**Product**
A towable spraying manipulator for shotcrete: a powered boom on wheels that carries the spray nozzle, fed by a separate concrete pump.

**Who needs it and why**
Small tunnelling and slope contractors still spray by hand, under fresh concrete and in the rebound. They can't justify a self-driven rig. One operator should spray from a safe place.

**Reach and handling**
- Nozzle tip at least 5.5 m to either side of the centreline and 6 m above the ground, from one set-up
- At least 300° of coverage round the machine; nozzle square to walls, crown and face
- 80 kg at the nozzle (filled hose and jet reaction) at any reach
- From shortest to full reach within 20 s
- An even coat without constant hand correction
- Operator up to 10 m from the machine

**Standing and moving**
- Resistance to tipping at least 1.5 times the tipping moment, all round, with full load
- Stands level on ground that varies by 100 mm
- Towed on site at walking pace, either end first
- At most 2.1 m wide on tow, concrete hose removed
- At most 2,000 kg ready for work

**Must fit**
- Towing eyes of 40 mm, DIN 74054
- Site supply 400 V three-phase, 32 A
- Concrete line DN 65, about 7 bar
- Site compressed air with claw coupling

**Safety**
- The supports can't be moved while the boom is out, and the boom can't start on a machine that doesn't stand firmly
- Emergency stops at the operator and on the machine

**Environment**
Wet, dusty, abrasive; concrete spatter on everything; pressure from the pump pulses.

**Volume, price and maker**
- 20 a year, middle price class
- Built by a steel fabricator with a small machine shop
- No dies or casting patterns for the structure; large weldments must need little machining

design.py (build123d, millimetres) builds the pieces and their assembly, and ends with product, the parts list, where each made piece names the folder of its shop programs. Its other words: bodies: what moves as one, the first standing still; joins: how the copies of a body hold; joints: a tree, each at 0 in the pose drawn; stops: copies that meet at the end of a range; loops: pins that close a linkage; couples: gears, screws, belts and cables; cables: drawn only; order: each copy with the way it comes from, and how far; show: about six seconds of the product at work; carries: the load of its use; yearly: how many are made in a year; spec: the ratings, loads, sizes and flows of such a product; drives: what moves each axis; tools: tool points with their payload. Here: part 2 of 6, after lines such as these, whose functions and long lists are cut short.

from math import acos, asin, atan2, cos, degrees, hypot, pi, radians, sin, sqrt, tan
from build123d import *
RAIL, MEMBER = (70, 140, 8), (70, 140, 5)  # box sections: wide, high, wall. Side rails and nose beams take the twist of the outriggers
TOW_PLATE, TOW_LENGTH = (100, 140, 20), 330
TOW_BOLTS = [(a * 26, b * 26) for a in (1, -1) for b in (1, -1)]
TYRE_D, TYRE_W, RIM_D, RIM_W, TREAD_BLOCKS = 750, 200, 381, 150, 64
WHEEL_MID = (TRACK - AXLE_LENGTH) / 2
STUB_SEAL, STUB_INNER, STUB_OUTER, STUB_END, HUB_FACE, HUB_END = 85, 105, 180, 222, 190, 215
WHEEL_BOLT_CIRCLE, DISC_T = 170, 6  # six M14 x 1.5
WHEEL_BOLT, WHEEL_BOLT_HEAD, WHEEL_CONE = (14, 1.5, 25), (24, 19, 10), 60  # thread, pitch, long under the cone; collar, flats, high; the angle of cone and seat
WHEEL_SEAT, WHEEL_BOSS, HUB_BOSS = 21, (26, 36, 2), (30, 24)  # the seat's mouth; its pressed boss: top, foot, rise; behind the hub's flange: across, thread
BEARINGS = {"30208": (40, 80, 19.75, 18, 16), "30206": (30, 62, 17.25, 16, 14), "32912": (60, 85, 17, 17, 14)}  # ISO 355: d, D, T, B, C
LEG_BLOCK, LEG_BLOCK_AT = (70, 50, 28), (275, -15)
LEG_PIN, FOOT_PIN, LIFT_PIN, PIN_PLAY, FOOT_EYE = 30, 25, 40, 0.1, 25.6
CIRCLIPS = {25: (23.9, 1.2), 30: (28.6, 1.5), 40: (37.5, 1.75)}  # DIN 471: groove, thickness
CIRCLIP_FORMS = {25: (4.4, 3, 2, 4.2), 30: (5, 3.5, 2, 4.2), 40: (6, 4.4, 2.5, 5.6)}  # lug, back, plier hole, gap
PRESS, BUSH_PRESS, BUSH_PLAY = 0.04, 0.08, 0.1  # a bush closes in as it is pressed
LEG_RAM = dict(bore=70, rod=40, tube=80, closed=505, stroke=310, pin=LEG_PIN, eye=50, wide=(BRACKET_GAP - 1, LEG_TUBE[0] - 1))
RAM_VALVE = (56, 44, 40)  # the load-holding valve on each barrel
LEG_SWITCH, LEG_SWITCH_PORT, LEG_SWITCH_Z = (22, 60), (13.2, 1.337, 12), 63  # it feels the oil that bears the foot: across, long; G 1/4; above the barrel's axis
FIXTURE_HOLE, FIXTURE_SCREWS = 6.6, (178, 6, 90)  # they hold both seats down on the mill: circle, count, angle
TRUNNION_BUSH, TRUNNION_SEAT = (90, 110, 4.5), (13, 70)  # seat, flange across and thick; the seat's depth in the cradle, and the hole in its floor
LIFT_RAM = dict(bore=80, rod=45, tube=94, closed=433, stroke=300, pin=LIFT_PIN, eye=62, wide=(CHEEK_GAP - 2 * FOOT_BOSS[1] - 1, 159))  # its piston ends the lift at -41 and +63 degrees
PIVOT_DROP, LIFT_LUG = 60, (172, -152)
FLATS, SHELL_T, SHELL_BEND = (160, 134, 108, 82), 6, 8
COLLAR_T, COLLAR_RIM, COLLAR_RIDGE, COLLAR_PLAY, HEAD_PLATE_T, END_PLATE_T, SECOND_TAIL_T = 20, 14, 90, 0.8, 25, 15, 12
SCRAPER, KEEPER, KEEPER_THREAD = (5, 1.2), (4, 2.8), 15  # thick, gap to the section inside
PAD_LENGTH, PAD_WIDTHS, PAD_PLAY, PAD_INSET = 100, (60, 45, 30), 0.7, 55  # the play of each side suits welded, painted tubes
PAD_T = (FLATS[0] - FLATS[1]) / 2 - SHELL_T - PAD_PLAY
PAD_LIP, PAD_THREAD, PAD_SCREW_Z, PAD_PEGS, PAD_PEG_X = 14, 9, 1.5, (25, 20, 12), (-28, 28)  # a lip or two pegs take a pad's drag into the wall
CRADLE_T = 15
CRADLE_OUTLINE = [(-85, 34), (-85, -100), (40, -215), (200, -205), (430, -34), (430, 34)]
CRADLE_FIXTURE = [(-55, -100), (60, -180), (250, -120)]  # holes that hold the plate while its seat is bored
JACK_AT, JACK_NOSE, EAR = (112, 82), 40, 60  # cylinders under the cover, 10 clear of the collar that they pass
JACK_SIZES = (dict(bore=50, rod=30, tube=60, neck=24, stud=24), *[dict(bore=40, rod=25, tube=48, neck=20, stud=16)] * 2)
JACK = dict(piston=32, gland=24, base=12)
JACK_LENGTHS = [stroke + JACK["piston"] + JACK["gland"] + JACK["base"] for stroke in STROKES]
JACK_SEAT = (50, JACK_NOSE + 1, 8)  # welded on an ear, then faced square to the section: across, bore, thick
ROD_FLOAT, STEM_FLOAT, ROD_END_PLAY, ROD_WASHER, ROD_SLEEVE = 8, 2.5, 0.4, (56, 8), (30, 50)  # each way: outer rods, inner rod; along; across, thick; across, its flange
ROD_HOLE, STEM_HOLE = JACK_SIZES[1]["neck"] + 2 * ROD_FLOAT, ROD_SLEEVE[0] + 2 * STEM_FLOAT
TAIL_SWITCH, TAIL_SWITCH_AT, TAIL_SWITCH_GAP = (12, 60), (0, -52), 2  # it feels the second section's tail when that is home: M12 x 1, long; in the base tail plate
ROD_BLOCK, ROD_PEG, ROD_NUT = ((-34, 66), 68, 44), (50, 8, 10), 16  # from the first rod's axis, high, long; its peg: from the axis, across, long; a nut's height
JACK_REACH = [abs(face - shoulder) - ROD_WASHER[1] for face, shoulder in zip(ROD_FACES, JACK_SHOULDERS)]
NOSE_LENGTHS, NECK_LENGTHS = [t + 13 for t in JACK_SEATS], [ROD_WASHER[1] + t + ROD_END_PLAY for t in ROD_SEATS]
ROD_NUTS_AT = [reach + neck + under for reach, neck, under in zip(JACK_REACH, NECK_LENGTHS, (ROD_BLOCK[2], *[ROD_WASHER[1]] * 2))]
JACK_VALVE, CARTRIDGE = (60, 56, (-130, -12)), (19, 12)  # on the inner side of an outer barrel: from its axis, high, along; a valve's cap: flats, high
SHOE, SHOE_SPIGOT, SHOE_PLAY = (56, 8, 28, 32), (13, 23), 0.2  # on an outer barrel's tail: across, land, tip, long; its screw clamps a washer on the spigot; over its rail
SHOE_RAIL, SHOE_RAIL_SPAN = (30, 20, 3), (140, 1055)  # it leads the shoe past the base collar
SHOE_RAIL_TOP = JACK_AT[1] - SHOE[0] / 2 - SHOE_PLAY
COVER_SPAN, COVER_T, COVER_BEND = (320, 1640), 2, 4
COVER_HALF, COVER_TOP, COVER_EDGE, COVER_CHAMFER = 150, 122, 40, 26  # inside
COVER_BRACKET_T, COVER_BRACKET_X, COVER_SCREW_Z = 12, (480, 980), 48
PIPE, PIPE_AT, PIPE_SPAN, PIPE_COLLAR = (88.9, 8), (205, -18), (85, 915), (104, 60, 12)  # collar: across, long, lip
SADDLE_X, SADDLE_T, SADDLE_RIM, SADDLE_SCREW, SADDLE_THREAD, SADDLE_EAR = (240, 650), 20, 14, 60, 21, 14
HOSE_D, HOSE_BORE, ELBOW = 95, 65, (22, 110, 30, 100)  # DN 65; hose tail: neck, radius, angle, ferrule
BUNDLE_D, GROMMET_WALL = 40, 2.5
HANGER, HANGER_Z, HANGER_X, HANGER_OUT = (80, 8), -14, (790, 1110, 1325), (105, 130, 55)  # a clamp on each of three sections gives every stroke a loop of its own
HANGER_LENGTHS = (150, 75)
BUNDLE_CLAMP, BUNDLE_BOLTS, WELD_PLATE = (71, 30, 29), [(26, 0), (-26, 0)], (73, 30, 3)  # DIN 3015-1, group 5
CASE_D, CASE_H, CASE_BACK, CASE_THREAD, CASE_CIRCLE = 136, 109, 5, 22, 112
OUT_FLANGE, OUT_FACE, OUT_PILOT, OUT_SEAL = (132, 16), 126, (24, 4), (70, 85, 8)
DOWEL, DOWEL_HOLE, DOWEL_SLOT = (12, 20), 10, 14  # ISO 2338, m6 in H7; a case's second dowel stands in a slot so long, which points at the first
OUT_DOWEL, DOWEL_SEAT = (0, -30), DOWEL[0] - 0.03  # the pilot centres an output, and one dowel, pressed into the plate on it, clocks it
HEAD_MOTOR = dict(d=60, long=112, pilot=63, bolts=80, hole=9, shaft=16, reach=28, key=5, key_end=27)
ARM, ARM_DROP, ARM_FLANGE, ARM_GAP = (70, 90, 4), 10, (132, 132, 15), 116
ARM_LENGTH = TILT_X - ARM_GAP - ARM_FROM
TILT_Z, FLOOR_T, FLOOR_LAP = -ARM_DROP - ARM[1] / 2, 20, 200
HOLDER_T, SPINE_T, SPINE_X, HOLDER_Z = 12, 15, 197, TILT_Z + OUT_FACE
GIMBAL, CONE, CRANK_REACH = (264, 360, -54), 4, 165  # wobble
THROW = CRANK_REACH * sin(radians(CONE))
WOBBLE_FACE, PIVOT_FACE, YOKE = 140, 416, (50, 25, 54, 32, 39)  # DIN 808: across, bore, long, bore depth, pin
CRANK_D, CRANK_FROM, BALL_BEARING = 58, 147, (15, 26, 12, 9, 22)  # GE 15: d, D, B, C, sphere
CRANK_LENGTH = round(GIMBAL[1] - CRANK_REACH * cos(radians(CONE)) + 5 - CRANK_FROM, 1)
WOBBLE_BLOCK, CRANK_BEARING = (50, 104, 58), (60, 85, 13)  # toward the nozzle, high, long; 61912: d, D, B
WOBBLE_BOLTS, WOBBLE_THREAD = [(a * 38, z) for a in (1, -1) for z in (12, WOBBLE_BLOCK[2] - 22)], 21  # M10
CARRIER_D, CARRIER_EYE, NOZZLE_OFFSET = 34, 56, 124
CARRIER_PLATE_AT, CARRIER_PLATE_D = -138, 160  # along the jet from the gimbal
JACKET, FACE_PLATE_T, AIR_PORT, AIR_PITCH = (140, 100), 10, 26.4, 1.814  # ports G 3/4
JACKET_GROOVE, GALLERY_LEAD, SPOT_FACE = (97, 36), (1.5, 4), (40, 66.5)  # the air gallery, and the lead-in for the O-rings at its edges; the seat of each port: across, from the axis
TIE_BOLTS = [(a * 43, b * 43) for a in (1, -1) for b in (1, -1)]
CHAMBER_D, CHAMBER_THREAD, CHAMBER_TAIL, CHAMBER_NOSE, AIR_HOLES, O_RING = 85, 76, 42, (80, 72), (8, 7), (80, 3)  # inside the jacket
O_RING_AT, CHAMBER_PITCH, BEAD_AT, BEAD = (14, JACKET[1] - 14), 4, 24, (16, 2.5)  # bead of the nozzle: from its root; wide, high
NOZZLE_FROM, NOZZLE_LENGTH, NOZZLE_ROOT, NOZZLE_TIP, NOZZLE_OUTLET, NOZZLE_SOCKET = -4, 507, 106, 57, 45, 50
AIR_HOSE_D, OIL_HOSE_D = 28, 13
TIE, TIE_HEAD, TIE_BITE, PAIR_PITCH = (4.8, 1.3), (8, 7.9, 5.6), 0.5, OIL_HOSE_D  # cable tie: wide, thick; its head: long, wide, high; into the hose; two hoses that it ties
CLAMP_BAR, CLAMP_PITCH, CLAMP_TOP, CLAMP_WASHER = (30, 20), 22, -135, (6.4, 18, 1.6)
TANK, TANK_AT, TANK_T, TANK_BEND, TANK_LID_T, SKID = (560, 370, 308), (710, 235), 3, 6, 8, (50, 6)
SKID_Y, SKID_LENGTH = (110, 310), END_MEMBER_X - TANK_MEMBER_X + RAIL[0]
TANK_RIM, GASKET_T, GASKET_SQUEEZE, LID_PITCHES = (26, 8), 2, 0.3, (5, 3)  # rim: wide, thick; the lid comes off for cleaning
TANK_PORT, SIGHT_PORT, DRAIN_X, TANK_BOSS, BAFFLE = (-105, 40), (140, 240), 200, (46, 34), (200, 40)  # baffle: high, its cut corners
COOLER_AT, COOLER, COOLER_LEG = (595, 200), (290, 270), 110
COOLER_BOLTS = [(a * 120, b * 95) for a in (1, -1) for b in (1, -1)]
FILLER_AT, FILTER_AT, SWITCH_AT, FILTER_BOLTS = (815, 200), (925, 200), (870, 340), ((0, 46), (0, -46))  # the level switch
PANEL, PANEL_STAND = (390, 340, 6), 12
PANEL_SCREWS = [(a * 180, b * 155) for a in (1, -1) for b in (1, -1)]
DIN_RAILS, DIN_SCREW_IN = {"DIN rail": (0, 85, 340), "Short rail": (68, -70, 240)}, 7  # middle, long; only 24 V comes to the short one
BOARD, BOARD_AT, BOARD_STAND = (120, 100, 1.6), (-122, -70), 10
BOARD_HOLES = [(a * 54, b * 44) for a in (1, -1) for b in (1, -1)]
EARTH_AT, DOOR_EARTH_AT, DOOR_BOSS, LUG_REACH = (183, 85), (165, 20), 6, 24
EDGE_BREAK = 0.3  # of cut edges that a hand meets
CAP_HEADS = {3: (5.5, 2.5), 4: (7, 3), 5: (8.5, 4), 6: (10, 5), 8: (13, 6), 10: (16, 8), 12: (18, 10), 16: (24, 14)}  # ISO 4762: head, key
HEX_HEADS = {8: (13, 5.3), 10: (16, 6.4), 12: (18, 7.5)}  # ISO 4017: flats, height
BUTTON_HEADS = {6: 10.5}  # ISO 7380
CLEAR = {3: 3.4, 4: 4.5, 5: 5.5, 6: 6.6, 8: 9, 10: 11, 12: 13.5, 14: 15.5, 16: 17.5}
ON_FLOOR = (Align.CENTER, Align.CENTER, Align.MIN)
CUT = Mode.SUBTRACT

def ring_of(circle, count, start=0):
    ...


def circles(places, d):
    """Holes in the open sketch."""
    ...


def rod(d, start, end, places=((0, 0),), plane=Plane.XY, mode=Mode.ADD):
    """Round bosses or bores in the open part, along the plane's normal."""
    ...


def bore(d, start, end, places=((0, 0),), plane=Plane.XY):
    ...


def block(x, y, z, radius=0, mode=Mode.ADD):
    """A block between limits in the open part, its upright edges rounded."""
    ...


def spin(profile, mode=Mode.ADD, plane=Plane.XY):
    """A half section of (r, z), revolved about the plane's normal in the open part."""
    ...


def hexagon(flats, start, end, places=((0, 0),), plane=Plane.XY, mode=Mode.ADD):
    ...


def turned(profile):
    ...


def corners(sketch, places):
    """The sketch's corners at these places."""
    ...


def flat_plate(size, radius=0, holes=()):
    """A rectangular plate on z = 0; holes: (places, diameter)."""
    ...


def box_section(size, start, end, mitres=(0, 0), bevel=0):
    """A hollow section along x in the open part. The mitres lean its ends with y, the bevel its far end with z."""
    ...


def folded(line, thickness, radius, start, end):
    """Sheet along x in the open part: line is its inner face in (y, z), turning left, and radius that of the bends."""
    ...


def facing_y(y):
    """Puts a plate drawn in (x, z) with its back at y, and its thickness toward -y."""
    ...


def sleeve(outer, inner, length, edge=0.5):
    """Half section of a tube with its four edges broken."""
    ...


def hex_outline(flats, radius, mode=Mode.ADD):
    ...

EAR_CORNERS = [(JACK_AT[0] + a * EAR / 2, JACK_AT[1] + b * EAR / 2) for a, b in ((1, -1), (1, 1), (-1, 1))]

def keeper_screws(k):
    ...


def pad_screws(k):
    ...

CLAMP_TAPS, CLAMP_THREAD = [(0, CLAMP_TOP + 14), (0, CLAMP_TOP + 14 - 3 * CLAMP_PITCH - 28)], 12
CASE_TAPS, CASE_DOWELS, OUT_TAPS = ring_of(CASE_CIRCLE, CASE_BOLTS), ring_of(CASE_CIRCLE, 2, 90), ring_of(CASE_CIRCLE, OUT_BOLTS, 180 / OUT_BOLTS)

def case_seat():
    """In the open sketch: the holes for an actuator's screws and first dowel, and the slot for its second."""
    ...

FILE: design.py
def make_head_plate():
    """Closes the tip section, carries the roll actuator, and reaches down to the hose clamp."""
    with BuildPart() as plate:
        with BuildSketch() as outline:
            Polygon((CASE_D / 2 - 1, -20), *EAR_CORNERS, (-20, CASE_D / 2 - 1), align=None)
            fillet(corners(outline, EAR_CORNERS), 28)
            Circle(CASE_D / 2 + 4)
            with Locations((0, CLAMP_TAPS[1][1] / 2)):
                SlotCenterToCenter(-CLAMP_TAPS[1][1], CLAMP_BAR[0], rotation=90)
            case_seat()
            circles([JACK_AT], ROD_HOLE)
        extrude(amount=HEAD_PLATE_T)
        bore(6, HEAD_PLATE_T - CLAMP_THREAD, HEAD_PLATE_T, CLAMP_TAPS)  # M6
    return plate.part


def tail_plate(flats, holes, thick):
    with BuildPart() as plate:
        with BuildSketch():
            hex_outline(flats, 12)
            for at, d in holes:
                circles([at], d)
        extrude(amount=thick)
    return plate.part


def make_base_tail_plate():
    """The second hole takes the peg of the rod block, the third the telescope switch."""
    return tail_plate(FLATS[0] + 10, [((0, 0), STEM_HOLE), ((ROD_PEG[0], 0), ROD_PEG[1] + 2 * STEM_FLOAT), (TAIL_SWITCH_AT, TAIL_SWITCH[0])], END_PLATE_T)


def make_second_tail_plate():
    return tail_plate(FLATS[1] - 2, [((0, 0), JACK_NOSE + 1)], SECOND_TAIL_T)


def make_jack_seat():
    return make_washer(JACK_SEAT[1], JACK_SEAT[0], JACK_SEAT[2])


def rod_washer(hole):
    with BuildPart() as washer:
        with BuildSketch():
            Circle(ROD_WASHER[0] / 2)
            circles([(0, 0)], hole)
        extrude(amount=ROD_WASHER[1])
    return washer.part


def make_push_washer():
    """It lies on the neck of an outer rod, against its shoulder."""
    return rod_washer(JACK_SIZES[1]["neck"] + 0.5)


def make_pull_washer():
    """The nut draws it against the end of the neck, which is a little longer than the ear is thick."""
    return rod_washer(JACK_SIZES[1]["stud"] + 0.5)


def make_rod_sleeve():
    """The nut draws the rod block against it; the tail plate lies between block and flange with play."""
    (across, flange), r, thick, long = ROD_SLEEVE, JACK_SIZES[0]["neck"] / 2 + 0.1, ROD_WASHER[1], NECK_LENGTHS[0]
    return turned([(r + 0.5, 0), (flange / 2 - 0.5, 0), (flange / 2, 0.5), (flange / 2, thick), (across / 2, thick), (across / 2, long - 1.5), (across / 2 - 0.5, long), (r + 0.3, long), (r, long - 0.3), (r, 0.5)])


SHOE_OUTSIDE = [(SHOE[0] / 2 - 1, 0), (SHOE[0] / 2, 1), (SHOE[0] / 2, SHOE[1]), (SHOE[2] / 2, SHOE[3])]
SHOE_BORE, SHOE_SINK, SHOE_WASHER = SHOE_SPIGOT[0] + 0.2, 17, (8.4, 16, 1.6)


def make_jack_shoe():
    """It bears the tail of an outer barrel on the rail, and its cone leads the tail back onto it."""
    with BuildPart() as shoe:
        spin([(0, 0), *SHOE_OUTSIDE, (0, SHOE[3])])
        bore(SHOE_BORE, 0, SHOE[3])
        bore(SHOE_SINK, SHOE_SPIGOT[1] - SHOE_PLAY, SHOE[3])
    return shoe.part


def make_shoe_rail():
    with BuildPart() as rail:
        box_section(SHOE_RAIL, *SHOE_RAIL_SPAN)
    return rail.part


def cradle_plate(outside):
    """outside: the z of the face that looks away from the boom. The trunnion's seat is bored from there after welding, and ends short of the tube."""
    deep, hole = TRUNNION_SEAT
    with BuildPart() as plate:
        with BuildSketch() as outline:
            Polygon(*CRADLE_OUTLINE, align=None)
            fillet(corners(outline, CRADLE_OUTLINE[1:4]), 45)
            circles([(0, -PIVOT_DROP)], hole)
            circles([LIFT_LUG], LIFT_PIN)
            circles(CRADLE_FIXTURE, FIXTURE_HOLE)
        extrude(amount=CRADLE_T)
        bore(TRUNNION_BUSH[0], outside - deep, outside + deep, [(0, -PIVOT_DROP)])
    return plate.part


def make_cradle_plate():
    return cradle_plate(0)


def make_far_cradle_plate():
    return cradle_plate(CRADLE_T)


def tail_pad(k):
    """It slides in section k; z = 0 lies on the section inside."""
    with BuildPart() as pad:
        add(flat_plate((PAD_LENGTH, PAD_WIDTHS[k], PAD_T), 4))
        rod(PAD_PEGS[k] + BUSH_PRESS, 1 - SHELL_T, 0, [(x, 0) for x in PAD_PEG_X])
    return pad.part


def make_second_tail_pad():
    return tail_pad(0)


def make_third_tail_pad():
    return tail_pad(1)


def make_tip_tail_pad():
    return tail_pad(2)


def mouth_pad(k):
    """x = 0 is mouth k, z = 0 the inside of its wall. The lip lies between the notch and the keeper; the screw draws the pad out."""
    across = (-PAD_WIDTHS[k] / 2, PAD_WIDTHS[k] / 2)
    with BuildPart() as pad:
        block((-PAD_LENGTH, 0), across, (-PAD_T, 0))
        block((-PAD_LIP, 0), across, (0, SHELL_T))
        bore(4, -PAD_THREAD, 0, [(0, PAD_SCREW_Z)], Plane.YZ)  # M4
    return pad.part


def make_base_mouth_pad():
    return mouth_pad(0)


def make_second_mouth_pad():
    return mouth_pad(1)


def make_third_mouth_pad():
    return mouth_pad(2)


def mouth_ring(k, thick, gap):
    """One half of a ring on mouth k: the scraper keeps concrete out, and the steel keeper on it holds scraper and pads."""
    with BuildPart() as half:
        with BuildSketch():
            hex_outline(FLATS[k] + 2 * COLLAR_RIM, 12)
            hex_outline(FLATS[k + 1] + 2 * gap, 3, CUT)
            circles(keeper_screws(k), CLEAR[6])
            circles(pad_screws(k), CLEAR[4])
            split(bisect_by=Plane.YZ.offset(0.25))
        extrude(amount=thick)
    return half.part


def make_base_scraper():
    return mouth_ring(0, *SCRAPER)


def make_second_scraper():
    return mouth_ring(1, *SCRAPER)


def make_third_scraper():
    return mouth_ring(2, *SCRAPER)


def make_base_keeper():
    return mouth_ring(0, *KEEPER)


def make_second_keeper():
    return mouth_ring(1, *KEEPER)


def make_third_keeper():
    return mouth_ring(2, *KEEPER)


COVER_LINE = [(COVER_HALF, COVER_EDGE), (COVER_HALF, COVER_TOP - COVER_CHAMFER), (COVER_HALF - COVER_CHAMFER, COVER_TOP),
              (COVER_CHAMFER - COVER_HALF, COVER_TOP), (-COVER_HALF, COVER_TOP - COVER_CHAMFER), (-COVER_HALF, COVER_EDGE)]


def make_boom_cover():
    with BuildPart() as cover:
        folded(COVER_LINE, COVER_T, COVER_BEND, *COVER_SPAN)
        chamfer((cover.faces().filter_by(Plane.YZ) + cover.faces().group_by(Axis.Z)[0]).edges(), EDGE_BREAK)
        bore(CLEAR[6], -2 * COVER_HALF, 2 * COVER_HALF, [(x, COVER_SCREW_Z) for x in COVER_BRACKET_X], Plane.XZ)
    return cover.part


COVER_THREAD = 14


def make_cover_bracket():
    """Drawn in the boom's section; it carries a shoe rail and the cover"""
    root, seat, post = FLATS[0] / 2, SHOE_RAIL_TOP - SHOE_RAIL[1], JACK_AT[0] + SHOE_RAIL[0] / 2 + 2
    with BuildPart() as bracket:
        with BuildSketch():
            Polygon((root, 0), (COVER_HALF - 16, 16), (COVER_HALF, COVER_EDGE), (COVER_HALF, SHOE_RAIL_TOP), (post, SHOE_RAIL_TOP), (post, seat), (root, seat), align=None)
        extrude(amount=COVER_BRACKET_T)
        bore(6, COVER_HALF - COVER_THREAD, COVER_HALF, [(COVER_SCREW_Z, COVER_BRACKET_T / 2)], Plane.YZ)  # M6
    return bracket.part


def saddle(root):
    """Drawn about the pipe; it reaches to the boom, root from the boom's middle."""
    back, low, wide = root - PIPE_AT[0], -PIPE[0] / 2 - SADDLE_RIM, SADDLE_SCREW + 10
    with BuildPart() as plate:
        with BuildSketch():
            Polygon((back, 45), (back, -15), (-35, low), (35, low), (wide, -30), (wide, -1), (-wide - 5, -1), (back + 12, 45), align=None)
            circles([(0, 0)], PIPE[0])
        extrude(amount=SADDLE_T)
        bore(8, 1, 1 + SADDLE_THREAD, [(-SADDLE_SCREW, SADDLE_T / 2), (SADDLE_SCREW, SADDLE_T / 2)], Plane.XZ)  # M8
    return plate.part


def make_rear_saddle():
    return saddle(FLATS[0] / 2 + CRADLE_T)


def make_front_saddle():
    return saddle(FLATS[0] / 2)


def make_saddle_cap():
    wide = SADDLE_SCREW + 10
    with BuildPart() as cap:
        with BuildSketch():
            Circle(PIPE[0] / 2 + 9)
            Rectangle(2 * wide, 2 * SADDLE_EAR)
            circles([(0, 0)], PIPE[0])
            split(bisect_by=Plane((0, 1, 0), z_dir=(0, 1, 0)))
        extrude(amount=SADDLE_T)
        bore(CLEAR[8], 0, -30, [(-SADDLE_SCREW, SADDLE_T / 2), (SADDLE_SCREW, SADDLE_T / 2)], Plane.XZ)
    return cap.part


PIPE_LENGTH = PIPE_SPAN[1] - PIPE_SPAN[0] - 2 * PIPE_COLLAR[1]
PIPE_BORE = PIPE[0] - 2 * PIPE[1]


def make_concrete_pipe():
    with BuildPart() as pipe:
        rod(PIPE[0], 0, PIPE_LENGTH)
        bore(PIPE_BORE, 0, PIPE_LENGTH)
    return pipe.part


def make_pipe_collar():
    """Its bore tapers from the pipe's to the hose's, so that no ledge faces the concrete."""
    outer, long, lip = PIPE_COLLAR
    return turned([(PIPE_BORE / 2, 0), (PIPE[0] / 2 - 3, 0), (PIPE[0] / 2, 3), (PIPE[0] / 2, long - lip), (outer / 2, long - lip), (outer / 2, long - 1), (outer / 2 - 1, long), (HOSE_BORE / 2, long)])


def hanger(long):
    """It stands out from the boom's side, and carries a clamp of the hose bundle."""
    with BuildPart() as plate:
        with BuildSketch() as outline:
            Rectangle(HANGER[0], long, align=(Align.CENTER, Align.MIN))
            fillet(outline.vertices().group_by(Axis.Y)[-1], 6)
        extrude(amount=HANGER[1])
    return plate.part


def make_hose_hanger():
    return hanger(HANGER_LENGTHS[0])


def make_short_hanger():
    return hanger(HANGER_LENGTHS[1])


CLAMP_HOSES = [CLAMP_TAPS[0][1] - 14 - k * CLAMP_PITCH for k in range(4)]
CLAMP_LENGTH = CLAMP_TAPS[0][1] - CLAMP_TAPS[1][1] + 20
CLAMP_MID = (CLAMP_TAPS[0][1] + CLAMP_TAPS[1][1]) / 2
COMB_GROOVE = OIL_HOSE_D - 0.4


def make_hose_comb():
    """One half of the clamp that grips the four hoses of tilt and wobble in a row."""
    with BuildPart() as comb:
        with BuildSketch():
            Rectangle(CLAMP_BAR[0] / 2, CLAMP_LENGTH, align=(Align.MIN, Align.CENTER))
            circles([(0, z - CLAMP_MID) for z in CLAMP_HOSES], COMB_GROOVE)
        extrude(amount=CLAMP_BAR[1])
        bore(CLEAR[6], 0, CLAMP_BAR[0], [(z - CLAMP_MID, CLAMP_BAR[1] / 2) for _, z in CLAMP_TAPS], Plane.YZ)
    return comb.part


# ======== Head

ARM_BOLTS = [(y, z) for y, z in OUT_TAPS if z > -ARM[1] / 2]  # the six that stand outside the tube


def make_arm_flange():
    return flat_plate(ARM_FLANGE, 40, [(ARM_BOLTS, CLEAR[10]), ([OUT_DOWEL], DOWEL_SEAT), ([(0, 0)], OUT_PILOT[0])])


def make_arm_tube():
    with BuildPart() as tube:
        box_section(ARM, 0, ARM_LENGTH)
    return tube.part


def make_arm_cap():
    return flat_plate(ARM, 2 * ARM[2])


def make_arm_floor():
    """Drawn about the tilt axis, as the actuator stands on it: the arm lies toward -y."""
    side = [(ARM[0] / 2 + 5, -ARM_GAP - FLOOR_LAP), (CASE_D / 2 + 4, 0)]
    with BuildPart() as floor:
        with BuildSketch() as outline:
            Polygon(*side, *[(-x, y) for x, y in side[::-1]], align=None)
            fillet(outline.vertices().group_by(Axis.Y)[0], 24)
            Circle(side[1][0])
            case_seat()
        extrude(amount=FLOOR_T)
    return floor.part


def make_holder_plate():
    edge, r = SPINE_X + SPINE_T + 6, OUT_FLANGE[0] / 2 + 2
    tip = [(edge, 0), (edge, 110), (edge - 60, 110)]
    with BuildPart() as plate:
        with BuildSketch() as outline:
            Polygon((0, -r), *tip, (0, r), align=None)
            fillet(corners(outline, tip), 8)
            Circle(r)
            circles(OUT_TAPS, CLEAR[10])
            circles([OUT_DOWEL], DOWEL_SEAT)
            circles([(0, 0)], OUT_PILOT[0])
        extrude(amount=SPINE_T)
    return plate.part

SPINE_HOLES = [(WOBBLE_FACE + along, GIMBAL[2] + up) for up, along in WOBBLE_BOLTS]


def make_holder_spine():
    """Runs beside the nozzle from the holder plate to the pivot plate."""
    end, low, high = PIVOT_FACE + HOLDER_T + 6, GIMBAL[2] - 36, GIMBAL[2] + 36
    with BuildPart() as plate:
        with BuildSketch():
            Polygon((12, HOLDER_Z), (12, 0), (110, low - 20), (200, low - 20), (260, low), (end, low), (end, high), (260, high + 10), (102, HOLDER_Z), align=None)
            circles(SPINE_HOLES, CLEAR[10])
        extrude(amount=SPINE_T)
    return plate.part


WOBBLE_SIDE, MOTOR_THREAD = GIMBAL[0] - SPINE_X - SPINE_T, 20
MOTOR_BOLTS = [(0, HEAD_MOTOR["bolts"] / 2), (0, -HEAD_MOTOR["bolts"] / 2)]
CRANK_SEAT, BALL_SEAT = CRANK_BEARING[1] - 0.015, BALL_BEARING[1] - PRESS  # the first is M7


def make_wobble_housing():
    """The motor bears on z = 0. The bearing at the far end lies round the crank's ball, so the motor's shaft carries only torque."""
    out, high, long = WOBBLE_BLOCK
    with BuildPart() as housing:
        with BuildSketch() as outline:
            with Locations((-WOBBLE_SIDE, 0)):
                Rectangle(WOBBLE_SIDE + out, high, align=(Align.MIN, Align.CENTER))
            fillet(outline.vertices().group_by(Axis.X)[-1], 40)
        extrude(amount=long)
        bore(HEAD_MOTOR["pilot"], 0, long)
        bore(CRANK_SEAT, long - CRANK_BEARING[2], long)
        bore(8, 0, MOTOR_THREAD, MOTOR_BOLTS)  # M8
        bore(10, -WOBBLE_SIDE, WOBBLE_THREAD - WOBBLE_SIDE, WOBBLE_BOLTS, Plane.YZ)  # M10
    return housing.part


def make_pivot_plate():
    with BuildPart() as plate:
        with BuildSketch():
            Circle(30)
            Rectangle(WOBBLE_SIDE, 60, align=(Align.MAX, Align.CENTER))
            circles([(0, 0)], YOKE[1] + 0.2)
        extrude(amount=HOLDER_T)
    return plate.part


STUD_SPAN = (YOKE[2] - YOKE[3] + 2, PIVOT_FACE - GIMBAL[1] + HOLDER_T + 4)


def make_pivot_stud():
    r = YOKE[1] / 2 - 0.02
    with BuildPart() as stud:
        spin([(0, STUD_SPAN[0]), (r - 1, STUD_SPAN[0]), (r, STUD_SPAN[0] + 1), (r, STUD_SPAN[1] - 1), (r - 1, STUD_SPAN[1]), (0, STUD_SPAN[1])])
        bore(8, -r - 1, r + 1, [(0, YOKE[4])], Plane.XZ)
    return stud.part


CARRIER_TAIL = -CRANK_REACH + BALL_BEARING[2] / 2


def make_carrier_shaft():
    r, tail, R, end = YOKE[1] / 2 - 0.02, BALL_BEARING[0] / 2, CARRIER_D / 2, CARRIER_TAIL - BALL_BEARING[2]
    with BuildPart() as shaft:
        spin([(0, end), (tail - 0.5, end), (tail, end + 0.5), (tail, CARRIER_TAIL), (9, CARRIER_TAIL), (9, CARRIER_TAIL + 4), (R, CARRIER_TAIL + 12), (R, -YOKE[2] - 1), (R - 1, -YOKE[2]),
              (r, -YOKE[2]), (r, -STUD_SPAN[0] - 1), (r - 1, -STUD_SPAN[0]), (0, -STUD_SPAN[0])])
        bore(8, -R, R, [(0, -YOKE[4])], Plane.XZ)
    return shaft.part


def make_carrier_plate():
    """Drawn about the nozzle; the eye takes the carrier shaft, and the flanks are tangent to eye and disc."""
    slope = degrees(asin((CARRIER_PLATE_D - CARRIER_EYE) / 2 / NOZZLE_OFFSET))
    flank = [swung((0, d / 2), slope, (x, 0)) for x, d in ((0, CARRIER_PLATE_D), (-NOZZLE_OFFSET, CARRIER_EYE))]
    with BuildPart() as plate:
        with BuildSketch():
            Circle(CARRIER_PLATE_D / 2)
            Polygon(*flank, *[(x, -y) for x, y in flank[::-1]], align=None)
            with Locations((-NOZZLE_OFFSET, 0)):
                Circle(CARRIER_EYE / 2)
            circles([(0, 0)], CHAMBER_THREAD + 0.5)
            circles([(-NOZZLE_OFFSET, 0)], CARRIER_D + 0.2)
            circles(TIE_BOLTS, 8)  # M8
        extrude(amount=HOLDER_T)
    return plate.part


CRANK_SOCKET, CRANK_POCKET, CRANK_RELIEF, CRANK_COLLAR = 30, 9.5, 4, 65
KEYWAY_DEPTH, SOCKET_KEY_TOP, CRANK_SHOULDER = 22, HEAD_MOTOR["shaft"] / 2 + 2.3, WOBBLE_FACE + WOBBLE_BLOCK[2] - CRANK_FROM
CRANK_LAND = ((CRANK_BEARING[0] + PRESS / 2) / 2, CRANK_SHOULDER - CRANK_BEARING[2])
CRANK = [(0, 0), (CRANK_D / 2 - 1, 0), (CRANK_D / 2, 1), (CRANK_D / 2, CRANK_LAND[1] - 3), CRANK_LAND, (CRANK_LAND[0], CRANK_SHOULDER),
         (CRANK_COLLAR / 2, CRANK_SHOULDER), (CRANK_COLLAR / 2, CRANK_LENGTH - 0.5), (CRANK_COLLAR / 2 - 0.5, CRANK_LENGTH), (0, CRANK_LENGTH)]


def make_wobble_crank():
    with BuildPart() as crank:
        spin(CRANK)
        bore(HEAD_MOTOR["shaft"], 0, CRANK_SOCKET)
        block((0, SOCKET_KEY_TOP), (-HEAD_MOTOR["key"] / 2, HEAD_MOTOR["key"] / 2), (0, KEYWAY_DEPTH), mode=CUT)
        bore(BALL_SEAT, CRANK_LENGTH - CRANK_POCKET, CRANK_LENGTH, [(THROW, 0)])
        bore(BALL_BEARING[4], CRANK_LENGTH - CRANK_POCKET - CRANK_RELIEF, CRANK_LENGTH, [(THROW, 0)])
    return crank.part


O_GROOVE, BEAD_GROOVE_AT = (CHAMBER_D - 4.8, 4), JACKET[1] + CHAMBER_NOSE[1] - NOZZLE_SOCKET + BEAD_AT


def make_mixing_chamber():
    """z = 0 bears on the carrier plate. M76 x 4 for the hose's nut; air enters by the ring of holes, and the band locks the nozzle's bead in the groove."""
    r, R, nose, end = HOSE_BORE / 2, CHAMBER_D / 2 - 0.05, CHAMBER_NOSE[0] / 2, JACKET[1] + CHAMBER_NOSE[1]
    grooves = lambda top, floor, wide, places: [p for z in sorted(places) for p in ((top, z - wide / 2), (floor, z - wide / 2), (floor, z + wide / 2), (top, z + wide / 2))]
    with BuildPart() as chamber:
        spin([(r, -CHAMBER_TAIL), (CHAMBER_THREAD / 2 - 1.5, -CHAMBER_TAIL), (CHAMBER_THREAD / 2, 1.5 - CHAMBER_TAIL), (CHAMBER_THREAD / 2, 0), (R, 0), *grooves(R, O_GROOVE[0] / 2, O_GROOVE[1], O_RING_AT),
              (R, JACKET[1] - 1), (R - 0.5, JACKET[1]), (nose, JACKET[1]), *grooves(nose, nose - BEAD[1], BEAD[0], [BEAD_GROOVE_AT]), (nose, end - 4), (nose - 1.5, end), (r, end)])
        for k in range(AIR_HOLES[0]):
            bore(AIR_HOLES[1], r - 2, R + 1, [(0, JACKET[1] / 2)], Plane.YZ.rotated((0, 0, 360 * (k + 0.5) / AIR_HOLES[0])))
    return chamber.part


def make_air_jacket():
    r, (outer, long), (groove, wide), (rise, run) = CHAMBER_D / 2, JACKET, JACKET_GROOVE, GALLERY_LEAD
    near, far = (long - wide) / 2, (long + wide) / 2
    with BuildPart() as jacket:
        spin([(r + 1, 0), (outer / 2 - 3, 0), (outer / 2, 3), (outer / 2, long - 1), (outer / 2 - 1, long), (r + 1, long), (r, long - 3),
              (r, far + run), (r + rise, far), (groove / 2, far), (groove / 2, near), (r + rise, near), (r, near - run), (r, 3)])
        bore(CLEAR[8], 0, long, TIE_BOLTS)
        bore(AIR_PORT, -outer, outer, [(0, long / 2)], Plane.XZ)
        for side in (1, -1):
            bore(SPOT_FACE[0], side * SPOT_FACE[1], side * outer, [(0, long / 2)], Plane.XZ)
    return jacket.part


def make_face_plate():
    with BuildPart() as plate:
        with BuildSketch():
            Circle(JACKET[0] / 2 + 1)
            circles([(0, 0)], CHAMBER_NOSE[0] + 0.4)
            circles(TIE_BOLTS, CLEAR[8])
        extrude(amount=FACE_PLATE_T)
    return plate.part


NOZZLE_NECK, NOZZLE_BAND = 90, (101, 19)  # straight tip; the band over the bead, drawn up to squeeze the wall by 15%: inside, wide
NOZZLE_OUTSIDE = [(NOZZLE_ROOT / 2, 0), (NOZZLE_ROOT / 2 - 0.6, NOZZLE_SOCKET + 10), (NOZZLE_TIP / 2 + 1.5, NOZZLE_LENGTH - NOZZLE_NECK), (NOZZLE_TIP / 2, NOZZLE_LENGTH)]
NOZZLE_BEAD = [(CHAMBER_NOSE[0] / 2 - high, BEAD_AT + side * (BEAD[0] / 2 - high / 2)) for side, high in ((1, 0.3), (1, BEAD[1]), (-1, BEAD[1]), (-1, 0.15))]
NOZZLE_INSIDE = [(NOZZLE_OUTLET / 2, NOZZLE_LENGTH), (NOZZLE_OUTLET / 2 + 1, NOZZLE_LENGTH - NOZZLE_NECK), (HOSE_BORE / 2, NOZZLE_SOCKET), (CHAMBER_NOSE[0] / 2 - 0.45, NOZZLE_SOCKET), *NOZZLE_BEAD, (CHAMBER_NOSE[0] / 2, 0)]


def make_nozzle():
    return turned(NOZZLE_OUTSIDE + NOZZLE_INSIDE)


# ======== Tank and cabinet

TANK_INNER, DRAIN_HOLE = TANK[1] / 2 - TANK_T, 30
TANK_LINE = [(-TANK_INNER, TANK[2]), (-TANK_INNER, TANK_T), (TANK_INNER, TANK_T), (TANK_INNER, TANK[2])]


def make_tank_shell():
    with BuildPart() as shell:
        folded(TANK_LINE, TANK_T, TANK_BEND, -TANK[0] / 2, TANK[0] / 2)
        chamfer(shell.faces().filter_by(Plane.YZ).edges(), EDGE_BREAK)
        bore(DRAIN_HOLE, 0, TANK_T, [(DRAIN_X, 0)])
    return shell.part


def tank_end(port):
    with BuildPart() as end:
        with BuildSketch() as outline:
            Polygon(*TANK_LINE, align=None)
            fillet(corners(outline, TANK_LINE[1:3]), TANK_BEND)
            circles([port], TANK_BOSS[0] + 0.2)
        extrude(amount=TANK_T)
    return end.part


def make_tank_end():
    return tank_end(TANK_PORT)


def make_tank_rear_end():
    return tank_end(SIGHT_PORT)


def make_tank_baffle():
    """Between return and suction; the oil passes its cut corners."""
    high, corner = BAFFLE
    with BuildPart() as baffle:
        with BuildSketch() as outline:
            Rectangle(2 * TANK_INNER, high, align=(Align.CENTER, Align.MIN))
            chamfer(outline.vertices().group_by(Axis.Y)[0], corner)
        extrude(amount=TANK_T)
    return baffle.part


RIM_LINE = [side - TANK_RIM[0] for side in TANK[:2]]
LID_BOLTS = [(RIM_LINE[0] * (i / LID_PITCHES[0] - 0.5), RIM_LINE[1] * (k / LID_PITCHES[1] - 0.5))
             for i in range(LID_PITCHES[0] + 1) for k in range(LID_PITCHES[1] + 1) if i % LID_PITCHES[0] == 0 or k % LID_PITCHES[1] == 0]


def tank_frame(thick, hole):
    with BuildPart() as frame:
        with BuildSketch():
            RectangleRounded(*TANK[:2], 3)
            RectangleRounded(*[side - TANK_RIM[0] for side in RIM_LINE], 10, mode=CUT)
            circles(LID_BOLTS, hole)
        extrude(amount=thick)
    return frame.part


def make_tank_rim():
    return tank_frame(TANK_RIM[1], 8)  # M8


def make_tank_gasket():
    return tank_frame(GASKET_T, CLEAR[8])


def on_lid(at, places=((0, 0),)):
    return [(at[0] + x - TANK_AT[0], at[1] + y - TANK_AT[1]) for x, y in places]


LID_TAPS = on_lid(COOLER_AT, COOLER_BOLTS) + on_lid(FILTER_AT, FILTER_BOLTS)


def make_tank_lid():
    """M8 for cooler and filter, M24 x 1.5 for the filler and the level switch."""
    return flat_plate((TANK[0], TANK[1], TANK_LID_T), 3, [(LID_BOLTS, CLEAR[8]), (LID_TAPS, 8), (on_lid(FILTER_AT), 67), (on_lid(FILLER_AT) + on_lid(SWITCH_AT), 24)])


def make_tank_boss():
    r, (outer, long) = AIR_PORT / 2, TANK_BOSS  # G 3/4
    return turned([(r, 0), (outer / 2 - 1, 0), (outer / 2, 1), (outer / 2, long - 1), (outer / 2 - 1, long), (r, long)])


def make_tank_skid():
    return flat_plate((SKID_LENGTH, *SKID), 8, [([(a * (SKID_LENGTH - RAIL[0]) / 2, 0) for a in (1, -1)], CLEAR[8])])


DIN_TAPS = [(x + side * (long / 2 - DIN_SCREW_IN), y) for x, y, long in DIN_RAILS.values() for side in (1, -1)]
BOARD_TAPS = [(BOARD_AT[0] + x, BOARD_AT[1] + y) for x, y in BOARD_HOLES]


def make_mounting_panel():
    return flat_plate(PANEL, 6, [(PANEL_SCREWS, CLEAR[6]), ([EARTH_AT], 6), (DIN_TAPS, 4), (BOARD_TAPS, 3)])  # M6, M4, M3


def make_driver_board():
    return flat_plate(BOARD, 0, [(BOARD_HOLES, 3.2)])


# ======== Bought: fasteners, bearings, seals

def shank(d, length):
    spin([(0, 0), (d / 2, 0), (d / 2, 0.5 - length), (d / 2 - 0.5, -length), (0, -length)])


def make_cap_screw(d, length):
    head, key = CAP_HEADS[d]
    with BuildPart() as screw:
        shank(d, length)
        spin([(0, 0), (head / 2, 0), (head / 2, 0.9 * d), (head / 2 - 0.1 * d, d), (0, d)])
        hexagon(key, 0.45 * d, d, mode=CUT)
    return screw.part


def make_hex_bolt(d, length):
    with BuildPart() as bolt:
        shank(d, length)
        hexagon(HEX_HEADS[d][0], 0, HEX_HEADS[d][1])
    return bolt.part


def make_button_screw(d, length):
    with BuildPart() as screw:
        shank(d, length)
        spin([(0, 0), (BUTTON_HEADS[d] / 2, 0), (BUTTON_HEADS[d] / 2, 0.1 * d), (0.7 * d, 0.35 * d), (0.38 * d, 0.55 * d), (0, 0.55 * d)])
        hexagon(CAP_HEADS[d][1] - 1, 0.2 * d, d, mode=CUT)
    return screw.part


def make_nut(d, flats, high, collar=0):
    with BuildPart() as nut:
        hexagon(flats, 0, high)
        if collar:
            rod(0.9 * flats, high, high + collar)
        bore(d, 0, high + collar)
    return nut.part


def make_ring_nut():
    """KM8, M40 x 1.5."""
    with BuildPart() as nut:
        spin([(20, 0), (25, 0), (29, 2), (29, 9), (20, 9)])
        with Locations(*[Rot(0, 0, 90 * k) * Pos(29, 0, 4.5) for k in range(4)]):
            Box(5, 6, 9, mode=CUT)
    return nut.part


def make_washer(inner, outer, thick):
    return turned([(inner / 2, 0), (outer / 2, 0), (outer / 2, thick), (inner / 2, thick)])


def make_large_washer():
    hole, outer, thick = CLAMP_WASHER
    with BuildPart() as washer:
        rod(outer, 0, thick)
        fillet(washer.edges().filter_by(GeomType.CIRCLE).sort_by(Axis.Z)[-1], 0.2 * thick)
        bore(hole, 0, thick)
    return washer.part


def make_dowel():
    r, long = DOWEL[0] / 2, DOWEL[1]
    return turned([(0, 0), (r - 1.2, 0), (r, 1.2), (r, long - 1.2), (r - 1.2, long), (0, long)])


def make_grease_nipple():
    """DIN 71412 A, M6."""
    with BuildPart() as nipple:
        spin([(0, -5.5), (2.4, -5.5), (3, -4.9), (3, 3), (2.45, 4.4), (2.45, 5.8), (3.25, 6.8), (3.25, 7.9), (1.6, 10.5), (0, 10.5)])
        hexagon(7, 0, 3, plane=Plane.XY.rotated((0, 0, 30)))
        bore(2, 10, 11)
        with Locations((0, 0, 9.6)):
            Sphere(0.9)
        bore(2.5, -5.5, 3)
    return nipple.part


def make_grommet(hole, plate):
    """It lines a hole in a plate that lies on z = 0."""
    r, R, lip = hole / 2 - GROMMET_WALL, hole / 2, hole / 2 + GROMMET_WALL
    return turned([(r + 1, -2), (lip, -2), (lip, 0), (R, 0), (R, plate), (lip, plate), (lip, plate + 2), (r + 1, plate + 2), (r, plate + 1), (r, -1)])


def make_cable_tie(hose_d, pitch=0):
    """Drawn closed round a bundle, or round two hoses that lie pitch apart along x; its tail is cut off."""
    (wide, thick), (long, across, high), d = TIE, TIE_HEAD, hose_d - 2 * TIE_BITE
    with BuildPart() as strap:
        with BuildSketch():
            for size, mode in ((d + 2 * thick, Mode.ADD), (d, CUT)):
                SlotCenterToCenter(pitch, size, mode=mode) if pitch else Circle(size / 2, mode=mode)
        extrude(amount=wide / 2, both=True)
        block((-long / 2, long / 2), (d / 2 + 0.1, d / 2 + high), (-across / 2, across / 2), thick)
    return strap.part


def make_circlip(d):
    (groove, thick), (lug, back, hole, gap) = CIRCLIPS[d], CIRCLIP_FORMS[d]
    inner, across = groove / 2, gap / 2 + hole
    with BuildPart() as clip:
        with BuildSketch() as flat:
            with Locations((0, 0.2 * back)):
                Circle(inner + 0.8 * back)
            with Locations((-across, -0.6 * inner), (across, -0.6 * inner)):
                Rectangle(2 * hole, inner + lug, align=(Align.CENTER, Align.MAX))
            Circle(inner + lug, mode=Mode.INTERSECT)
            Circle(inner, mode=CUT)
            Rectangle(gap, inner + 2 * lug, align=(Align.CENTER, Align.MAX), mode=CUT)
            fillet(flat.vertices(), 0.15 * back)
            circles([(a * across, -sqrt((inner + lug - hole) ** 2 - across ** 2)) for a in (1, -1)], hole)
        extrude(amount=thick)
    return clip.part


def make_spring_pin():
    with BuildPart() as pin:
        spin(sleeve(8 + PRESS, 5, YOKE[0], 0.4))
        block((0, 5), (-0.5, 0.5), (0, YOKE[0]), mode=CUT)
    return pin.part


RACE_ANGLE = 14


def race_radius(size, z):
    d, D, T, B, C = BEARINGS[size]
    return 0.455 * D - (C - z) * tan(radians(RACE_ANGLE))


def make_bearing_cup(size):
    d, D, T, B, C = BEARINGS[size]
    return turned([(race_radius(size, 0), 0), (D / 2 - 0.8, 0), (D / 2, 0.8), (D / 2, C), (race_radius(size, C), C)])


def make_bearing_cone(size):
    """With its row of rollers as one ring"""
    d, D, T, B, C = BEARINGS[size]
    roller, near, far = 0.235 * (D - d), T - 0.85 * B, T - 0.25 * B
    track = lambda z, under=0.06: (race_radius(size, z) - under, z)
    return turned([(d / 2, T - B), track(T - B, 0.8 * roller), track(near, 0.8 * roller), track(near), track(far), track(far, 0.6 * roller), track(T, 0.6 * roller), (d / 2 + 0.8, T), (d / 2, T - 0.8)])


def make_shaft_seal(d, outer, wide=8):
    r, R = d / 2, (outer + PRESS) / 2
    return turned([(r + 2, 0), (R, 0), (R, wide), (R - 1.5, wide), (R - 1.5, 1.5), (r + 3.5, 1.5), (r + 3, wide - 1), (r + 1.5, wide - 1), (r, wide - 2.5)])


def make_o_ring():
    with BuildPart() as ring:
        Torus((O_GROOVE[0] + O_RING[1]) / 2, O_RING[1] / 2)
    return ring.part


def make_ball_race():
    d, D, B, C, ball = BALL_BEARING
    with BuildPart() as race:
        rod(D, -C / 2, C / 2)
        Sphere(ball / 2 + 0.03, mode=CUT)
    return race.part


def make_ball_ring():
    d, D, B, C, ball = BALL_BEARING
    with BuildPart() as ring:
        Sphere(ball / 2)
        rod(D, -B / 2, B / 2, mode=Mode.INTERSECT)
        bore(d, -B, B)
    return ring.part


BALL_CIRCLE, BALL_D = (CRANK_BEARING[0] + CRANK_BEARING[1]) / 2, 7


def make_crank_bearing_outer():
    """With its two seals."""
    d, D, B = CRANK_BEARING
    with BuildPart() as ring:
        spin(sleeve(D, BALL_CIRCLE + 5, B))
        for z in (0.5, B - 1.5):
            spin(sleeve(D - 4, BALL_CIRCLE - 4.8, 1, 0.2), plane=Plane.XY.offset(z))
        with Locations((0, 0, B / 2)):
            Torus(BALL_CIRCLE / 2, BALL_D / 2 + 0.04, mode=CUT)
    return ring.part


def make_crank_bearing_inner():
    """With its row of balls as one ring"""
    d, D, B = CRANK_BEARING
    with BuildPart() as ring:
        spin(sleeve(BALL_CIRCLE - 5, d, B))
        with Locations((0, 0, B / 2)):
            Torus(BALL_CIRCLE / 2, BALL_D / 2)
    return ring.part


WELD_NUT, CLAMP_SINK = (12, 9.5), 14


def make_weld_plate():
    with BuildPart() as plate:
        add(flat_plate(WELD_PLATE, 3))
        rod(WELD_NUT[0], 0, WELD_NUT[1], BUNDLE_BOLTS)
        bore(6, 0, WELD_NUT[1], BUNDLE_BOLTS)
    return plate.part


def make_bundle_clamp():
    """One half; the bundle runs along y."""
    _, wide, high = BUNDLE_CLAMP
    with BuildPart() as half:
        add(flat_plate(BUNDLE_CLAMP, 4))
        bore(BUNDLE_D, -wide, wide, plane=Plane.XZ)
        bore(CLEAR[6], 0, high, BUNDLE_BOLTS)
        bore(WELD_NUT[0] + 0.2, high - CLAMP_SINK, high, BUNDLE_BOLTS)
    return half.part


def make_joint_yoke():
    across, hole, long, deep, pin = YOKE
    with BuildPart() as yoke:
        rod(across, -10, long)
        block((-14.2, 14.2), (-across, across), (-10, 17), mode=CUT)
        for side in (1, -1):
            block((-across, across), sorted((side * 10, side * across)), (-10, 17), mode=CUT)
        bore(10.06, -across, across, plane=Plane.YZ)
        bore(hole, long - deep, long)
        bore(8, -across, across, [(0, pin)], Plane.XZ)
    return yoke.part


def make_joint_cross():
    with BuildPart() as cross:
        Box(28.2, 28.2, 16)
        rod(10, -22, 22, plane=Plane.YZ)
        rod(10, -22, 22, plane=Plane.XZ)
    return cross.part


# ======== Bought: running gear

WHEEL_BOLTS = ring_of(WHEEL_BOLT_CIRCLE, 6)


def cone_height(across):
    """Where a wheel bolt's cone is so wide, from the end of its thread."""
    return (across - WHEEL_BOLT[0]) / 2 / tan(radians(WHEEL_CONE / 2))


WHEEL_BOLT_Z = DISC_T + WHEEL_BOSS[2] - cone_height(WHEEL_SEAT)  # above the hub's face


def make_wheel_bolt():
    """z = 0 is where the cone runs into the thread."""
    (d, _, length), (collar, flats, high) = WHEEL_BOLT, WHEEL_BOLT_HEAD
    cone = cone_height(collar)
    with BuildPart() as bolt:
        shank(d, length)
        spin([(0, 0), (d / 2, 0), (collar / 2, cone), (collar / 2, cone + 1), (0, cone + 1)])
        hexagon(flats, cone + 1, cone + 1 + high)
    return bolt.part


def make_hub():
    inner, outer, shoulder = (BEARINGS["30208"][1] - PRESS) / 2, (BEARINGS["30206"][1] - PRESS) / 2, STUB_INNER + BEARINGS["30208"][2]
    with BuildPart() as hub:
        spin([(inner, STUB_SEAL + 10), (50, STUB_SEAL + 10), (50, 135), (44, 160), (56, HUB_FACE - 16), (103, HUB_FACE - 14), (103, HUB_FACE), (45, HUB_FACE), (45, HUB_END - 2), (43, HUB_END),
              (outer, HUB_END), (outer, STUB_OUTER), (27, STUB_OUTER), (34, shoulder + 15), (34, shoulder), (inner, shoulder)])
        rod(HUB_BOSS[0], HUB_FACE - HUB_BOSS[1], HUB_FACE, WHEEL_BOLTS)
        bore(WHEEL_BOLT[0], HUB_FACE - HUB_BOSS[1], HUB_FACE, WHEEL_BOLTS)
    return hub.part


def make_hub_cap():
    return turned([(29.5, -10), (31, -10), (31, 0), (33, 0), (33, 2), (31, 2), (29, 30), (22, 38), (0, 40), (0, 38.5), (21, 36.5), (27.5, 29.5)])


def make_wheel_rim():
    """Each cone seat lies in a pressed boss, which stands off the hub and springs under its bolt."""
    r, w, face = RIM_D / 2, RIM_W / 2, HUB_FACE - WHEEL_MID
    (top, foot, rise), hole = WHEEL_BOSS, CLEAR[WHEEL_BOLT[0]]
    with BuildPart() as rim:
        spin([(r + 21, w + 9), (r + 17, w), (r, w), (r, 50), (r - 18, 38), (r - 18, -20), (r, -45), (r, -w), (r + 17, -w), (r + 21, -w - 9), (r + 17, -w - 10), (r + 14, -w - 4),
              (r - 4, -w - 4), (r - 4, -46), (r - 22, -21), (r - 22, 40), (r - 4, 52), (r - 4, w + 4), (r + 14, w + 4), (r + 17, w + 10)])
        spin([(45.2, face), (108, face), (128, face + 8), (140, face + 4), (r - 26, 10), (r - 26, -8), (r - 21, -8), (r - 21, 12), (143, face + 9), (128, face + 14), (107, face + DISC_T), (45.2, face + DISC_T)])
        with BuildSketch(Plane.XY.offset(-15)) as slots:
            for k in range(4):
                SlotArc(CenterArc((0, 0), 159, 90 * k + 20, 42, mode=Mode.PRIVATE), 15)
        extrude(slots.sketch, 80, mode=CUT)
        for x, y in WHEEL_BOLTS:
            seat = Plane(Pos(x, y, face))
            spin([(0, DISC_T), (foot / 2, DISC_T), (top / 2, DISC_T + rise), (0, DISC_T + rise)], plane=seat)
            spin([(0, 0), ((foot - DISC_T) / 2, 0), ((top - DISC_T) / 2, rise), (0, rise)], CUT, seat)
            spin([(0, WHEEL_BOLT_Z + cone_height(0)), (WHEEL_SEAT / 2, DISC_T + rise), (0, DISC_T + rise)], CUT, seat)
        bore(hole, 0, w, WHEEL_BOLTS)
    return rim.part


def make_tyre():
    r, R, w, bead = RIM_D / 2, TYRE_D / 2, TYRE_W / 2, RIM_W / 2
    with BuildPart() as tyre:
        with BuildSketch(Plane.XZ) as half:
            with BuildLine():
                Polyline((r + 17, bead), (r, bead), (r, bead - 18), (r + 20, bead - 14))
                ThreePointArc((r + 20, bead - 14), (r + 90, w - 10), (R - 30, w - 30))
                Polyline((R - 30, w - 30), (R - 20, 0), (R, 0))
                ThreePointArc((R, 0), (R - 2, 38), (R - 8, w - 26))
                ThreePointArc((R - 8, w - 26), (R - 14, w - 17), (R - 25, w - 12))
                ThreePointArc((R - 25, w - 12), (r + 95, w), (r + 17, bead))
            make_face()
            with Locations((R, 16), (R, 44)):
                Rectangle(18, 6, mode=CUT)
            mirror(about=Plane.XZ)
        revolve(half.sketch, Axis.Z)
        with Locations(*[Rot(0, 0, 360 * (k + side / 4) / TREAD_BLOCKS) * Pos(R - 6, 0, side * (w - 16)) * Rot(0, -side * 32, 0) for k in range(TREAD_BLOCKS) for side in (1, -1)]):
            Box(26, 11, 70, mode=CUT)
    return tyre.part


def make_towing_eye():
    """DIN 74054, 40."""
    with BuildPart() as eye:
        block((-40, 40), (-40, 40), (0, 14), 14)
        spin([(0, 14), (26, 14), (21, 40), (19, TOW_LENGTH - 110), (14, TOW_LENGTH - 82), (0, TOW_LENGTH - 82)])
        with Locations(facing_y(0) * Pos(0, TOW_LENGTH - 50, 0) * Rot(0, 0, 90)):
            Torus(35, 15)
        bore(CLEAR[12], 0, 14, TOW_BOLTS)
    return eye.part


# ======== Bought: cylinders and oil motors

def ram_lengths(ram):
    """From the rear pin: the floor of the bore and the front of the barrel; and the length of piston and gland."""
    floor, front = ram["eye"] / 2 + 5, ram["closed"] - ram["eye"] / 2 - 11
    return floor, front, (front - floor - ram["stroke"]) / 2


def ram_barrel(ram, valve_x, turn, sensed=False):
    """sensed: its valve has a port for a switch, on the side of the piston that bears the load."""
    floor, front, piston = ram_lengths(ram)
    r, side = ram["tube"] / 2, Plane.XY.rotated((turn, 0, 0))
    with BuildPart() as barrel:
        spin([(0, floor - 16), (r - 14, floor - 16), (r, floor - 2), (r, front - 26), (r + 1, front - 25), (r + 1, front - 3), (r - 2, front), (0, front)], plane=Plane.YZ)
        rod(ram["eye"], -ram["wide"][0] / 2, ram["wide"][0] / 2, plane=Plane.XZ)
        with Locations(side.location * Pos(valve_x, 0, r - 6)):
            Box(*RAM_VALVE, align=ON_FLOOR)
        rod(OIL_HOSE_D + 4, r, r + 44, [(valve_x - 14, 0), (valve_x + 14, 0)], side)
        rod(12, floor + 8, front - piston, [(0, r + 4)], Plane.YZ.rotated((turn, 0, 0)))
        if sensed:
            bore(LEG_SWITCH_PORT[0], LEG_SWITCH_X, LEG_SWITCH_X + LEG_SWITCH_PORT[2] + 2, [(0, LEG_SWITCH_Z)], Plane.YZ)
        bore(ram["bore"], floor, front - piston, plane=Plane.YZ)
        bore(ram["rod"] + 0.1, floor, front, plane=Plane.YZ)
        bore(ram["pin"] + 0.05, -ram["wide"][0], ram["wide"][0], plane=Plane.XZ)
    return barrel.part


def ram_rod(ram):
    """About its own pin."""
    floor, front, piston = ram_lengths(ram)
    tail = floor - ram["closed"]
    with BuildPart() as piston_rod:
        rod(ram["bore"] - 0.1, tail, tail + piston, plane=Plane.YZ)
        rod(ram["rod"], tail, 0, plane=Plane.YZ)
        rod(ram["eye"], -ram["wide"][1] / 2, ram["wide"][1] / 2, plane=Plane.XZ)
        bore(ram["pin"] + 0.05, -ram["wide"][1], ram["wide"][1], plane=Plane.XZ)
    return piston_rod.part


LEG_VALVE_X, LIFT_VALVE_X = 270, 130
LEG_SWITCH_X = LEG_VALVE_X - RAM_VALVE[0] / 2


def make_leg_barrel():
    return ram_barrel(LEG_RAM, LEG_VALVE_X, 0, sensed=True)


def make_leg_rod():
    return ram_rod(LEG_RAM)


LEG_BLOCK_INLETS, LEG_BLOCK_OUTLETS, NIPPLE = [(12, 14), (-12, 14)], [(-16, 0), (16, 0)], 24


def make_leg_block():
    """Here the hoses from the frame end, and two short ones go on to the cylinder."""
    long, _, high = LEG_BLOCK
    with BuildPart() as junction:
        add(flat_plate(LEG_BLOCK, 4))
        rod(OIL_HOSE_D + 4, -long / 2 - NIPPLE, -long / 2, LEG_BLOCK_INLETS, Plane.YZ)
        rod(OIL_HOSE_D + 4, high, high + NIPPLE, LEG_BLOCK_OUTLETS)
        hexagon(19, high + 4, high + 14, LEG_BLOCK_OUTLETS)
    return junction.part


def make_lift_barrel():
    return ram_barrel(LIFT_RAM, LIFT_VALVE_X, -90)


def make_lift_rod():
    return ram_rod(LIFT_RAM)


JACK_INWARD, JACK_CONE, SHOE_THREAD, JACK_NIPPLE = (0, 1, -1), 16, 17, 18
JACK_CAVITIES = [(y, z) for z in (-107, -71, -35) for y in (14, -14)]
JACK_PORTS = {1: [Pos(34, -JACK_VALVE[1] / 2, z) * Rot(90, 0, 0) for z in (-25, -53)], 2: [Pos(-JACK_VALVE[0], y, z) * Rot(0, -90, 0) for y, z in JACK_CAVITIES[4:]]}
SHOE_TAPS = [(-long - SHOE_SPIGOT[1], SHOE_THREAD - long - SHOE_SPIGOT[1]) for long in JACK_LENGTHS]

def make_jack_barrel(k):
    """Telescope cylinder k, held by its threaded nose; z = 0 is the shoulder. The first has a cone that leads it into the inner sections.
    Each outer one has a block with two counterbalance valves and its sequence valves, and a pipe from there to the cap end."""
    size, inward, (out, high, along) = JACK_SIZES[k], JACK_INWARD[k], JACK_VALVE
    R, r, long, nose = size["tube"] / 2, JACK_NOSE / 2, JACK_LENGTHS[k], NOSE_LENGTHS[k]
    tail = [(0, -long - SHOE_SPIGOT[1]), (SHOE_SPIGOT[0] / 2, -long - SHOE_SPIGOT[1]), (SHOE_SPIGOT[0] / 2, -long), (R - 1, -long)] if k else [(0, -long - JACK_CONE), (R - 10, -long - JACK_CONE)]
    with BuildPart() as barrel:
        spin([*tail, (R, 1 - long), (R, 0), (r, 0), (r, nose - 1), (r - 1, nose), (0, nose)])
        if k:
            block(sorted((inward * (R - 10), inward * out)), (-high / 2, high / 2), along, 3)
            rod(10, JACK["base"] - long, along[0], [(inward * (R + 4), 0)])
            rod(16, 0, inward * (R + 10), [(0, JACK["base"] + 4 - long)], Plane.YZ)
            hexagon(CARTRIDGE[0], inward * out, inward * (out + CARTRIDGE[1]), JACK_CAVITIES[:5 - k], Plane.YZ)
            for port in JACK_PORTS[k]:
                rod(OIL_HOSE_D + 4, 0, JACK_NIPPLE, plane=Plane(port))
            bore(8, *SHOE_TAPS[k])
        bore(size["bore"], JACK["base"] - long, -JACK["gland"])
        bore(size["rod"] + 0.1, -JACK["gland"], nose)
    return barrel.part


ROD_ENDS = [at + ROD_NUT + 3 for at in ROD_NUTS_AT]
ROD_THREADS = (ROD_NUTS_AT[0] - 3, *[reach + neck for reach, neck in zip(JACK_REACH[1:], NECK_LENGTHS[1:])])


def make_jack_rod(k):
    """The first has two passages, and a key holds it by the socket in its end; the others are solid, with two flats for a spanner."""
    size, tail, reach, end = JACK_SIZES[k], JACK["base"] - JACK_LENGTHS[k], JACK_REACH[k], ROD_ENDS[k]
    with BuildPart() as piston_rod:
        spin([(0, ROD_THREADS[k]), (size["stud"] / 2, ROD_THREADS[k]), (size["stud"] / 2, end - 1), (size["stud"] / 2 - 1, end), (0, end)])
        rod(size["neck"], reach, ROD_THREADS[k])
        rod(size["rod"], tail, reach)
        rod(size["bore"] - 0.1, tail, tail + JACK["piston"])
        if k:
            for side in (1, -1):
                block(sorted((side * 11, side * size["rod"])), (-size["rod"], size["rod"]), (reach - 30, reach - 10), mode=CUT)
        else:
            hexagon(14, end - 14, end, mode=CUT)
    return piston_rod.part


ROD_PORTS = [(side * 16, ROD_BLOCK[2] / 2) for side in (1, -1)]


def make_rod_block():
    """A banjo on the first rod's neck, with two counterbalance valves and a sequence valve; the peg clocks it."""
    (near, far), high, long = ROD_BLOCK
    with BuildPart() as banjo:
        block((near, far), (-high / 2, high / 2), (0, long), 4)
        rod(ROD_PEG[1], -ROD_PEG[2], 0, [(ROD_PEG[0], 0)])
        rod(OIL_HOSE_D + 4, near - JACK_NIPPLE, near, ROD_PORTS, Plane.YZ)
        hexagon(19, near - 7, near, ROD_PORTS, Plane.YZ)
        hexagon(CARTRIDGE[0], far, far + CARTRIDGE[1], ROD_PORTS, Plane.YZ)
        hexagon(CARTRIDGE[0], high / 2, high / 2 + CARTRIDGE[1], [(26, long / 2)], Plane.XZ)
        bore(JACK_SIZES[0]["neck"] + 0.1, 0, long)
    return banjo.part


def motor_ports(motor):
    return [(0, side * motor["d"] / 4) for side in (1, -1)]
